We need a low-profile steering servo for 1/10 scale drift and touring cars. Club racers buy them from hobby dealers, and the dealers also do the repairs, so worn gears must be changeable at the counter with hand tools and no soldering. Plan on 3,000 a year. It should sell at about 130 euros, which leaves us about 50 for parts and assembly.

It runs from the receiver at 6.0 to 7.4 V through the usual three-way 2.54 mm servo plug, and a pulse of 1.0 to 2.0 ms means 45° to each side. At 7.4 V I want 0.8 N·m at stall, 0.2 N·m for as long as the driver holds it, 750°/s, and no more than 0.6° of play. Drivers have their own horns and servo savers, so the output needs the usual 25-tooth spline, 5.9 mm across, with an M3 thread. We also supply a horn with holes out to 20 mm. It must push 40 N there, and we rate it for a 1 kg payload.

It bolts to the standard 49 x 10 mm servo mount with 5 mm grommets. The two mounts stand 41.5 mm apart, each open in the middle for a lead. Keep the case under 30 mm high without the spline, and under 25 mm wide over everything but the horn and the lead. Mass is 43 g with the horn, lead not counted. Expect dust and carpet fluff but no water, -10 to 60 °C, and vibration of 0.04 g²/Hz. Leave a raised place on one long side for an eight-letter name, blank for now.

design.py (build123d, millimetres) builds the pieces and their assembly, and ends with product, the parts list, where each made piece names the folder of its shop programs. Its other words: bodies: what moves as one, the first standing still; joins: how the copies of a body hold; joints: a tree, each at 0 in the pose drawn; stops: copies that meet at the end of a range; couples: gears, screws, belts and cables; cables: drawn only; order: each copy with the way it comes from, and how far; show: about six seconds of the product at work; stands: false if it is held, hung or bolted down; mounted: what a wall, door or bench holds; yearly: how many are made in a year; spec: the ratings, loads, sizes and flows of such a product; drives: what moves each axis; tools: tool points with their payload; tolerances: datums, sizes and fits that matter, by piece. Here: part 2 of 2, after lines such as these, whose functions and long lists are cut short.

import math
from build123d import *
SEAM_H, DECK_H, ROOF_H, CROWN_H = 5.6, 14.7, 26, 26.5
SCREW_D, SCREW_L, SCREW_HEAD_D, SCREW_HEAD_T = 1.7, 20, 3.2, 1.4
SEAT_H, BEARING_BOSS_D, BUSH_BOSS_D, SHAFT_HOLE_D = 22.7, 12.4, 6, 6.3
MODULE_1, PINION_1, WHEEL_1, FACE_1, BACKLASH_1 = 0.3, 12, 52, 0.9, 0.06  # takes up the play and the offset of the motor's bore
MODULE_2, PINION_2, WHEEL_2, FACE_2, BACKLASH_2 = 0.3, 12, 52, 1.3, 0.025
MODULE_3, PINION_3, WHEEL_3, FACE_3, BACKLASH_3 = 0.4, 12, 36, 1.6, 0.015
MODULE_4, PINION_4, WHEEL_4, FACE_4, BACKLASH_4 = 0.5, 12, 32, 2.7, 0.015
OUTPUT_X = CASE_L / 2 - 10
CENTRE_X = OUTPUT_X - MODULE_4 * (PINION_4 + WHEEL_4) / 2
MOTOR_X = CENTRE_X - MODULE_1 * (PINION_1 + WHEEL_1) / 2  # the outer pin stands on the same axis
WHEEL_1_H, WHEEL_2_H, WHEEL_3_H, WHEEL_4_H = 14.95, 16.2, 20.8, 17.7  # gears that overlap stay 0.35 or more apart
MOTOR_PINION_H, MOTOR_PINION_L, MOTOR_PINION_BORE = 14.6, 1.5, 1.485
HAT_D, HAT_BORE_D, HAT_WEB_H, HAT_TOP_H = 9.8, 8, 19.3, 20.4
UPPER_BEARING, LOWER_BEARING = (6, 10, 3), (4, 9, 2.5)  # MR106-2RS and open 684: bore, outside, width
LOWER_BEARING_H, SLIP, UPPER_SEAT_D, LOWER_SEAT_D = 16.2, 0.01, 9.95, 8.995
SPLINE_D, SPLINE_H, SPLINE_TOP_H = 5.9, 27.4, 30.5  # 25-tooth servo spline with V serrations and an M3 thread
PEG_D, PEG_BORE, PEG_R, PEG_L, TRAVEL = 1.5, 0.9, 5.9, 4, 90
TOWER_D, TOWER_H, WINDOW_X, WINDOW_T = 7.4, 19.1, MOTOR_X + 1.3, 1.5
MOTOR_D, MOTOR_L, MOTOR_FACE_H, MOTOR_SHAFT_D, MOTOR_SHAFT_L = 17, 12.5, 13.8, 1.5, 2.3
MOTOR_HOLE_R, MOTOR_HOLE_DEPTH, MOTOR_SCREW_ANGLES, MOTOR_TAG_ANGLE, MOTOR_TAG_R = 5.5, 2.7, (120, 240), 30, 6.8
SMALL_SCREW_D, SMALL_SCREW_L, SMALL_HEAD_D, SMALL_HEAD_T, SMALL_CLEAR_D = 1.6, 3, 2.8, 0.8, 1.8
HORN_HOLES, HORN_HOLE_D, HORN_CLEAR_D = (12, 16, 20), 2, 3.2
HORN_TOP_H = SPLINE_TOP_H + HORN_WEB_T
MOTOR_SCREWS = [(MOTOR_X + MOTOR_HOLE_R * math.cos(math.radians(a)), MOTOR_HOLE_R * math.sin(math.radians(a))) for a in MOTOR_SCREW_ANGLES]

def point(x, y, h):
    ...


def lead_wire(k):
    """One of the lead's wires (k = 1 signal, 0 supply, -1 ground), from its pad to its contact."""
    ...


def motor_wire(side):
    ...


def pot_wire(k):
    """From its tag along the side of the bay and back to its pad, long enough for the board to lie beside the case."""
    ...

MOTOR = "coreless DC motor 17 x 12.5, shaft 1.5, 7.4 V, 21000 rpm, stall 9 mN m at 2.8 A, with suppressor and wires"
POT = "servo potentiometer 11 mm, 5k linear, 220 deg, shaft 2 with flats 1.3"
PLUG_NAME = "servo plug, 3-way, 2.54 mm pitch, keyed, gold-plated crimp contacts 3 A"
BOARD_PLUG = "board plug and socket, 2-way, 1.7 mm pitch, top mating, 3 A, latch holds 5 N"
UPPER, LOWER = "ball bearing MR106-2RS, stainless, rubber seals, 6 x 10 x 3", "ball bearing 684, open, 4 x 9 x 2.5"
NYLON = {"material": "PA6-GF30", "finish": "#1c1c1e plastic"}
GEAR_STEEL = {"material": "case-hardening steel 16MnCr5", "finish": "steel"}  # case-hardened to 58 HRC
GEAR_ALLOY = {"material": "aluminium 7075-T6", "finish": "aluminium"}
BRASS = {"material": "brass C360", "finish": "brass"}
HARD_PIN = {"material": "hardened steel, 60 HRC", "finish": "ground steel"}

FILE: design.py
BEARING_STEEL = {"material": "bearing steel 100Cr6", "finish": "steel"}
STAINLESS_RING = {"material": "stainless steel 440C", "finish": "stainless steel"}
COVER_SIDE, GEAR_SIDE = [0, 0, 1], [0, 0, -1]


def hinge(name, x, h, **more):
    return {"name": name, "type": "hinge", "on": "case", "moves": name, "at": list(point(x, 0, h)), "axis": COVER_SIDE, **more}


def put(copies, side=None, travel=None):
    return {"put": copies, "from": side, "travel": travel} if side else {"put": copies}


product = {
    "name": "Low-profile digital steering servo",
    "yearly": 3000,
    "pieces": {
        "Middle case": {"folder": "middle_case", "material": "aluminium 6061-T6", "finish": "black anodised"},
        "Top case": {"folder": "top_case", **NYLON},
        "Bottom cover": {"folder": "bottom_cover", **NYLON},
        "Horn": {"folder": "horn", **NYLON},
        "Side badge": {"folder": "side_badge", "material": "ABS", "finish": "#1c1c1e plastic"},
        "Strain relief": {"folder": "strain_relief", "material": "rubber NBR", "finish": "black rubber"},
        "Insulating pad": {"folder": "insulating_pad", "material": "foam", "finish": "dark grey foam"},
        "Control board": {"folder": "control_board", "material": "FR4", "finish": "green"},
        "Motor pinion": {"folder": "motor_pinion", **BRASS},
        "First wheel": {"folder": "first_wheel", **GEAR_ALLOY},
        "First pinion": {"folder": "first_pinion", **GEAR_STEEL},
        "Second wheel": {"folder": "second_wheel", **GEAR_ALLOY},
        "Second pinion": {"folder": "second_pinion", **GEAR_STEEL},
        "Third wheel": {"folder": "third_wheel", **GEAR_STEEL},
        "Third pinion": {"folder": "third_pinion", **GEAR_STEEL},
        "Output gear": {"folder": "output_gear", "material": "stainless steel 420", "finish": "stainless steel"},
        "Sensor coupling": {"folder": "sensor_coupling", "material": "TPU", "finish": "white plastic"},
        "Pin bush": {"folder": "pin_bush", **BRASS},
        "Case screw": {"bought": "thread-forming pan head screw 1.7 x 20, cross recess", "material": "steel", "finish": "nickel", "grams": 0.4,
                       "threads": [{"male": True, "d": SCREW_D, "pitch": -0.5, "from": [0, 0, 0], "to": [0, 0, -SCREW_L]}]},
        "Inner screw, thread lock": {"bought": "precision pan head screw M1.6 x 3, cross recess, JCIS 10-70 type 3", "material": "steel", "finish": "zinc steel", "grams": 0.07,
                                     "threads": [{"male": True, "d": SMALL_SCREW_D, "pitch": 0.35, "from": [0, 0, 0], "to": [0, 0, -SMALL_SCREW_L]}]},
        "Horn screw, thread lock": {"bought": "ISO7045 M3x6"},
        "Motor can": {"bought": MOTOR, "material": "steel, nickel plated", "finish": "nickel", "grams": 11.9,
                      "threads": [{"male": False, "d": SMALL_SCREW_D, "pitch": 0.35, "from": [x - MOTOR_X, y, 0], "to": [x - MOTOR_X, y, -MOTOR_HOLE_DEPTH]} for x, y in MOTOR_SCREWS]},
        "Motor rotor": {"bought": MOTOR, "material": "steel", "finish": "steel", "grams": 2},
        "Potentiometer": {"bought": POT, "material": "PBT-GF30", "finish": "black plastic", "grams": 1},
        "Potentiometer shaft": {"bought": POT, "material": "brass", "finish": "brass", "grams": 0.3},
        "Centre pin": {"bought": "hardened dowel pin 2 m6 x 14, steel, ISO 8734", "grams": 0.35, **HARD_PIN},
        "Outer pin": {"bought": "hardened dowel pin 2 m6 x 8, steel, ISO 8734", "grams": 0.2, **HARD_PIN},
        "Thrust washer": {"bought": "thrust washer 2 x 3 x 0.1, phosphor bronze", "material": "phosphor bronze", "finish": "bronze", "grams": 0.003},
        "Stop peg": {"bought": "slotted spring pin ISO 8752 1.5 x 4, heavy duty, 1.58 kN", "material": "spring steel", "finish": "blackened steel", "grams": 0.03},
        "Upper bearing inner ring": {"bought": UPPER, "grams": 0.25, **STAINLESS_RING},
        "Upper bearing outer ring": {"bought": UPPER, "grams": 0.45, **STAINLESS_RING},
        "Lower bearing inner ring": {"bought": LOWER, "grams": 0.2, **BEARING_STEEL},
        "Lower bearing outer ring": {"bought": LOWER, "grams": 0.4, **BEARING_STEEL},
        "Plug housing": {"bought": PLUG_NAME, "material": "PA6", "finish": "black plastic", "grams": 0.2},
        "Plug contact": {"bought": PLUG_NAME, "material": "phosphor bronze", "finish": "gold", "grams": 0.1},
        "Motor socket": {"bought": BOARD_PLUG, "material": "PA6", "finish": "black plastic", "grams": 0.1},
        "Motor plug": {"bought": BOARD_PLUG, "material": "PA6", "finish": "white plastic", "grams": 0.1},
    },
    "bodies": {
        "case": ["Middle case-1"],
        "output": ["Output gear-1", "Sensor coupling-1", "Stop peg-1", "Upper bearing inner ring-1", "Lower bearing outer ring-1", "Potentiometer shaft-1", "Horn-1", "Horn screw, thread lock-1"],
        "third gear": ["Third wheel-1", "Third pinion-1"],
        "second gear": ["Second wheel-1", "Second pinion-1"],
        "first gear": ["First wheel-1", "First pinion-1"],
        "rotor": ["Motor rotor-1", "Motor pinion-1"],
    },
    # The gear pins are a push fit, m6 in H7, so that the gears can be changed. The top case shuts them in over the steps of their seats.
    # The shanks of the first two pinions and the bushes are drawn without their knurls
    "joins": [
        ["Motor pinion-1", "Motor rotor-1", "press"],
        ["First wheel-1", "First pinion-1", "press"],
        ["Second wheel-1", "Second pinion-1", "press"],
        ["Third wheel-1", "Third pinion-1", "press"],
        ["Stop peg-1", "Output gear-1", "press"],
        ["Sensor coupling-1", "Output gear-1", "press"],
        ["Horn-1", "Output gear-1", "press"],
        ["Lower bearing outer ring-1", "Output gear-1", "press"],
        ["Upper bearing outer ring-1", "Top case-1", "press"],
        ["Pin bush-1", "Top case-1", "press"],
        ["Pin bush-2", "Top case-1", "press"],
        ["Insulating pad-1", "Potentiometer-1", "glue"],
        ["Motor socket-1", "Control board-1", "glue"],  # soldered
        ["Motor plug-1", "Motor socket-1", "press"],  # and latched
        ["Side badge-1", "Bottom cover-1", "glue"],
    ],
    "joints": [
        hinge("output", OUTPUT_X, SEAT_H, range=[-TRAVEL, TRAVEL]),
        hinge("third gear", CENTRE_X, WHEEL_3_H),
        hinge("second gear", MOTOR_X, HAT_TOP_H),
        hinge("first gear", CENTRE_X, WHEEL_1_H + FACE_1),
        hinge("rotor", MOTOR_X, MOTOR_FACE_H),
    ],
    "stops": [{"joint": "output", "at": angle, "between": ["Stop peg-1", "Middle case-1"]} for angle in (-TRAVEL, TRAVEL)],
    "couples": [
        {"follows": "third gear", "drive": "output", "ratio": -WHEEL_4 / PINION_4, "between": ["Third pinion-1", "Output gear-1"]},
        {"follows": "second gear", "drive": "third gear", "ratio": -WHEEL_3 / PINION_3, "between": ["Second pinion-1", "Third wheel-1"]},
        {"follows": "first gear", "drive": "second gear", "ratio": -WHEEL_2 / PINION_2, "between": ["First pinion-1", "Second wheel-1"]},
        {"follows": "rotor", "drive": "first gear", "ratio": -WHEEL_1 / PINION_1, "between": ["Motor pinion-1", "First wheel-1"]},
    ],
    # The range is that between the stops; a command of 1.0 to 2.0 ms uses 45 degrees to each side.
    # 9 mN m x 150.2 gives 0.8 N m at stall from an efficiency of 0.6 up, and the greased train has 0.7 or more; 21000 rpm / 150.2 gives 839 degrees/s running free, which leaves 89 for the train's drag
    "drives": [{"joint": "output", "by": ["Motor can-1", "Motor rotor-1"], "rated": 0.2, "peak": 0.8, "speed": 750, "brake": False}],
    "tools": [{"on": "Horn-1", "at": list(point(OUTPUT_X - HORN_HOLES[-1], 0, HORN_TOP_H)), "payload_kg": 1}],
    # Supply: 6.0 to 7.4 V (8.4 at most), 3 A peak, from the receiver through the lead's middle wire to J1.2; ground on J1.3, command pulse on J1.1.
    # Logic: 3.3 V, 15 mA, from the regulator U2 on the board.
    # Motor: 2.8 A at stall, from the bridge Q1 to Q4 through the plug M1 and two wires. U1 reads it at the shunt R12, holds it to 2.8 A at any supply, and cuts it back to 0.8 A after 1.5 s of stall.
    # Potentiometer: 3.3 V, 0.7 mA, through three wires; its wiper goes to the converter of U1. There is no brake and no stop button.
    "cables": [*[lead_wire(k) for k in (-1, 0, 1)], *[motor_wire(side) for side in (-1, 1)], *[pot_wire(k) for k in (-1, 0, 1)]],
    # The strain relief is threaded on the lead; lead and potentiometer are soldered to the board beside the case; the order shows neither
    # The rating holds only with grease: lithium grease NLGI 2 with PTFE, -40 to 120 C, 0.2 g in all. It is not drawn
    "order": [
        {"group": "motor", "steps": [put(["Motor can-1", "Motor rotor-1"]), put(["Motor pinion-1"], GEAR_SIDE, 4)]},
        {"group": "first gear", "steps": [put(["First wheel-1"]), put(["First pinion-1"], GEAR_SIDE, 3)]},
        {"group": "second gear", "steps": [put(["Second wheel-1"]), put(["Second pinion-1"], GEAR_SIDE, 3)]},
        {"group": "third gear", "steps": [put(["Third wheel-1"]), put(["Third pinion-1"], COVER_SIDE, 3)]},
        {"group": "output", "steps": [put(["Output gear-1"]), put(["Stop peg-1"], COVER_SIDE, 6), put(["Sensor coupling-1"], COVER_SIDE, 6),
                                      put(["Lower bearing inner ring-1", "Lower bearing outer ring-1"], COVER_SIDE, 5)]},
        {"group": "top", "steps": [put(["Top case-1"]), put(["Pin bush-1", "Pin bush-2"], COVER_SIDE, 12),
                                   put(["Upper bearing inner ring-1", "Upper bearing outer ring-1"], COVER_SIDE, 12)]},
        {"group": "board", "steps": [put(["Control board-1"]), put(["Motor socket-1"], COVER_SIDE, 4)]},
        put(["Middle case-1"]),
        put(["Outer pin-1"], GEAR_SIDE, 5),
        {"put": ["@first gear"], "path": [[0, 8, 0], [0, 0, -12]]},  # with grease in its bore and on both its ends
        put(["Centre pin-1"], GEAR_SIDE, 13),
        put(["Thrust washer-1", "Thrust washer-2"], GEAR_SIDE, 9),  # then grease both pins, the washers and the lower bearing
        put(["@motor"], COVER_SIDE, 12),
        put(["Inner screw, thread lock-1", "Inner screw, thread lock-2"], GEAR_SIDE, 15),
        put(["Potentiometer-1", "Potentiometer shaft-1"], COVER_SIDE, 20),
        put(["Inner screw, thread lock-3"], COVER_SIDE, 15),
        put(["@output"], GEAR_SIDE, 12),
        put(["@second gear"], GEAR_SIDE, 15),
        put(["@third gear"], GEAR_SIDE, 15),  # then grease all four meshes, and run the train through its travel
        put(["@top"], GEAR_SIDE, 17),
        put(["Insulating pad-1"], COVER_SIDE, 10),
        put(["@board"], COVER_SIDE, 8),
        put(["Motor plug-1"], COVER_SIDE, 6),
        put(["Strain relief-1"], COVER_SIDE, 6),
        put(["Bottom cover-1"], COVER_SIDE, 7),
        put([f"Case screw-{n}" for n in (1, 2, 3, 4)], COVER_SIDE, 23),
        put(["Side badge-1"], [0, 1, 0], 5),
        put(["Horn-1"], GEAR_SIDE, 5),
        put(["Horn screw, thread lock-1"], GEAR_SIDE, 7),
        put(["Plug housing-1", "Plug contact-1", "Plug contact-2", "Plug contact-3"], [1, 0, 0], 10),
    ],
    # The seats of the two gear pins set the centre distances, and must agree between deck and top case.
    # The lower bearing's post and the pinions' bores set the play of the output; the bores are gauged as hardened, before lapping. The motor's shaft is h6.
    "tolerances": {
        "Middle case": {"features": [*[{"at": [x, 0, h - 1], "size": "H7", "position": 0.02} for x, h in ((CENTRE_X, DECK_H), (MOTOR_X, TOWER_H))],
                                     {"at": [OUTPUT_X, 0, LOWER_BEARING_H + 1], "d": LOWER_BEARING[0] - SLIP, "size": "js7"}]},
        "Top case": {"features": [{"at": [x, 0, SEAT_H + 1], "position": 0.09} for x in (CENTRE_X, MOTOR_X)]},
        "Motor pinion": {"features": [{"at": [0, 0, MOTOR_PINION_L / 2], "size": "js6"}]},
        **{pinion: {"features": [{"at": [0, 0, 1], "size": [-0.014, 0.003]}]} for pinion in ("First pinion", "Second pinion", "Third pinion")},
    },
    "show": [{"move": {"output": angle}, "seconds": seconds} for angle, seconds in ((45, 0.6), (-45, 0.9), (TRAVEL, 1.4), (-TRAVEL, 2), (0, 1.1))],
    "stands": False,
    "mounted": ["Top case-1"],
    "spec": {"grams": 43, "volts": 7.4, "use": "vehicle", "celsius": [-10, 60], "g2_per_hz": 0.04,
             "loads": [{"joint": "output", "newton_metres": 0.8}, {"on": "Horn-1", "newtons": 40, "way": [0, 1, 0], "at": list(point(OUTPUT_X - HORN_HOLES[-1], 0, SPLINE_TOP_H))}]},
}
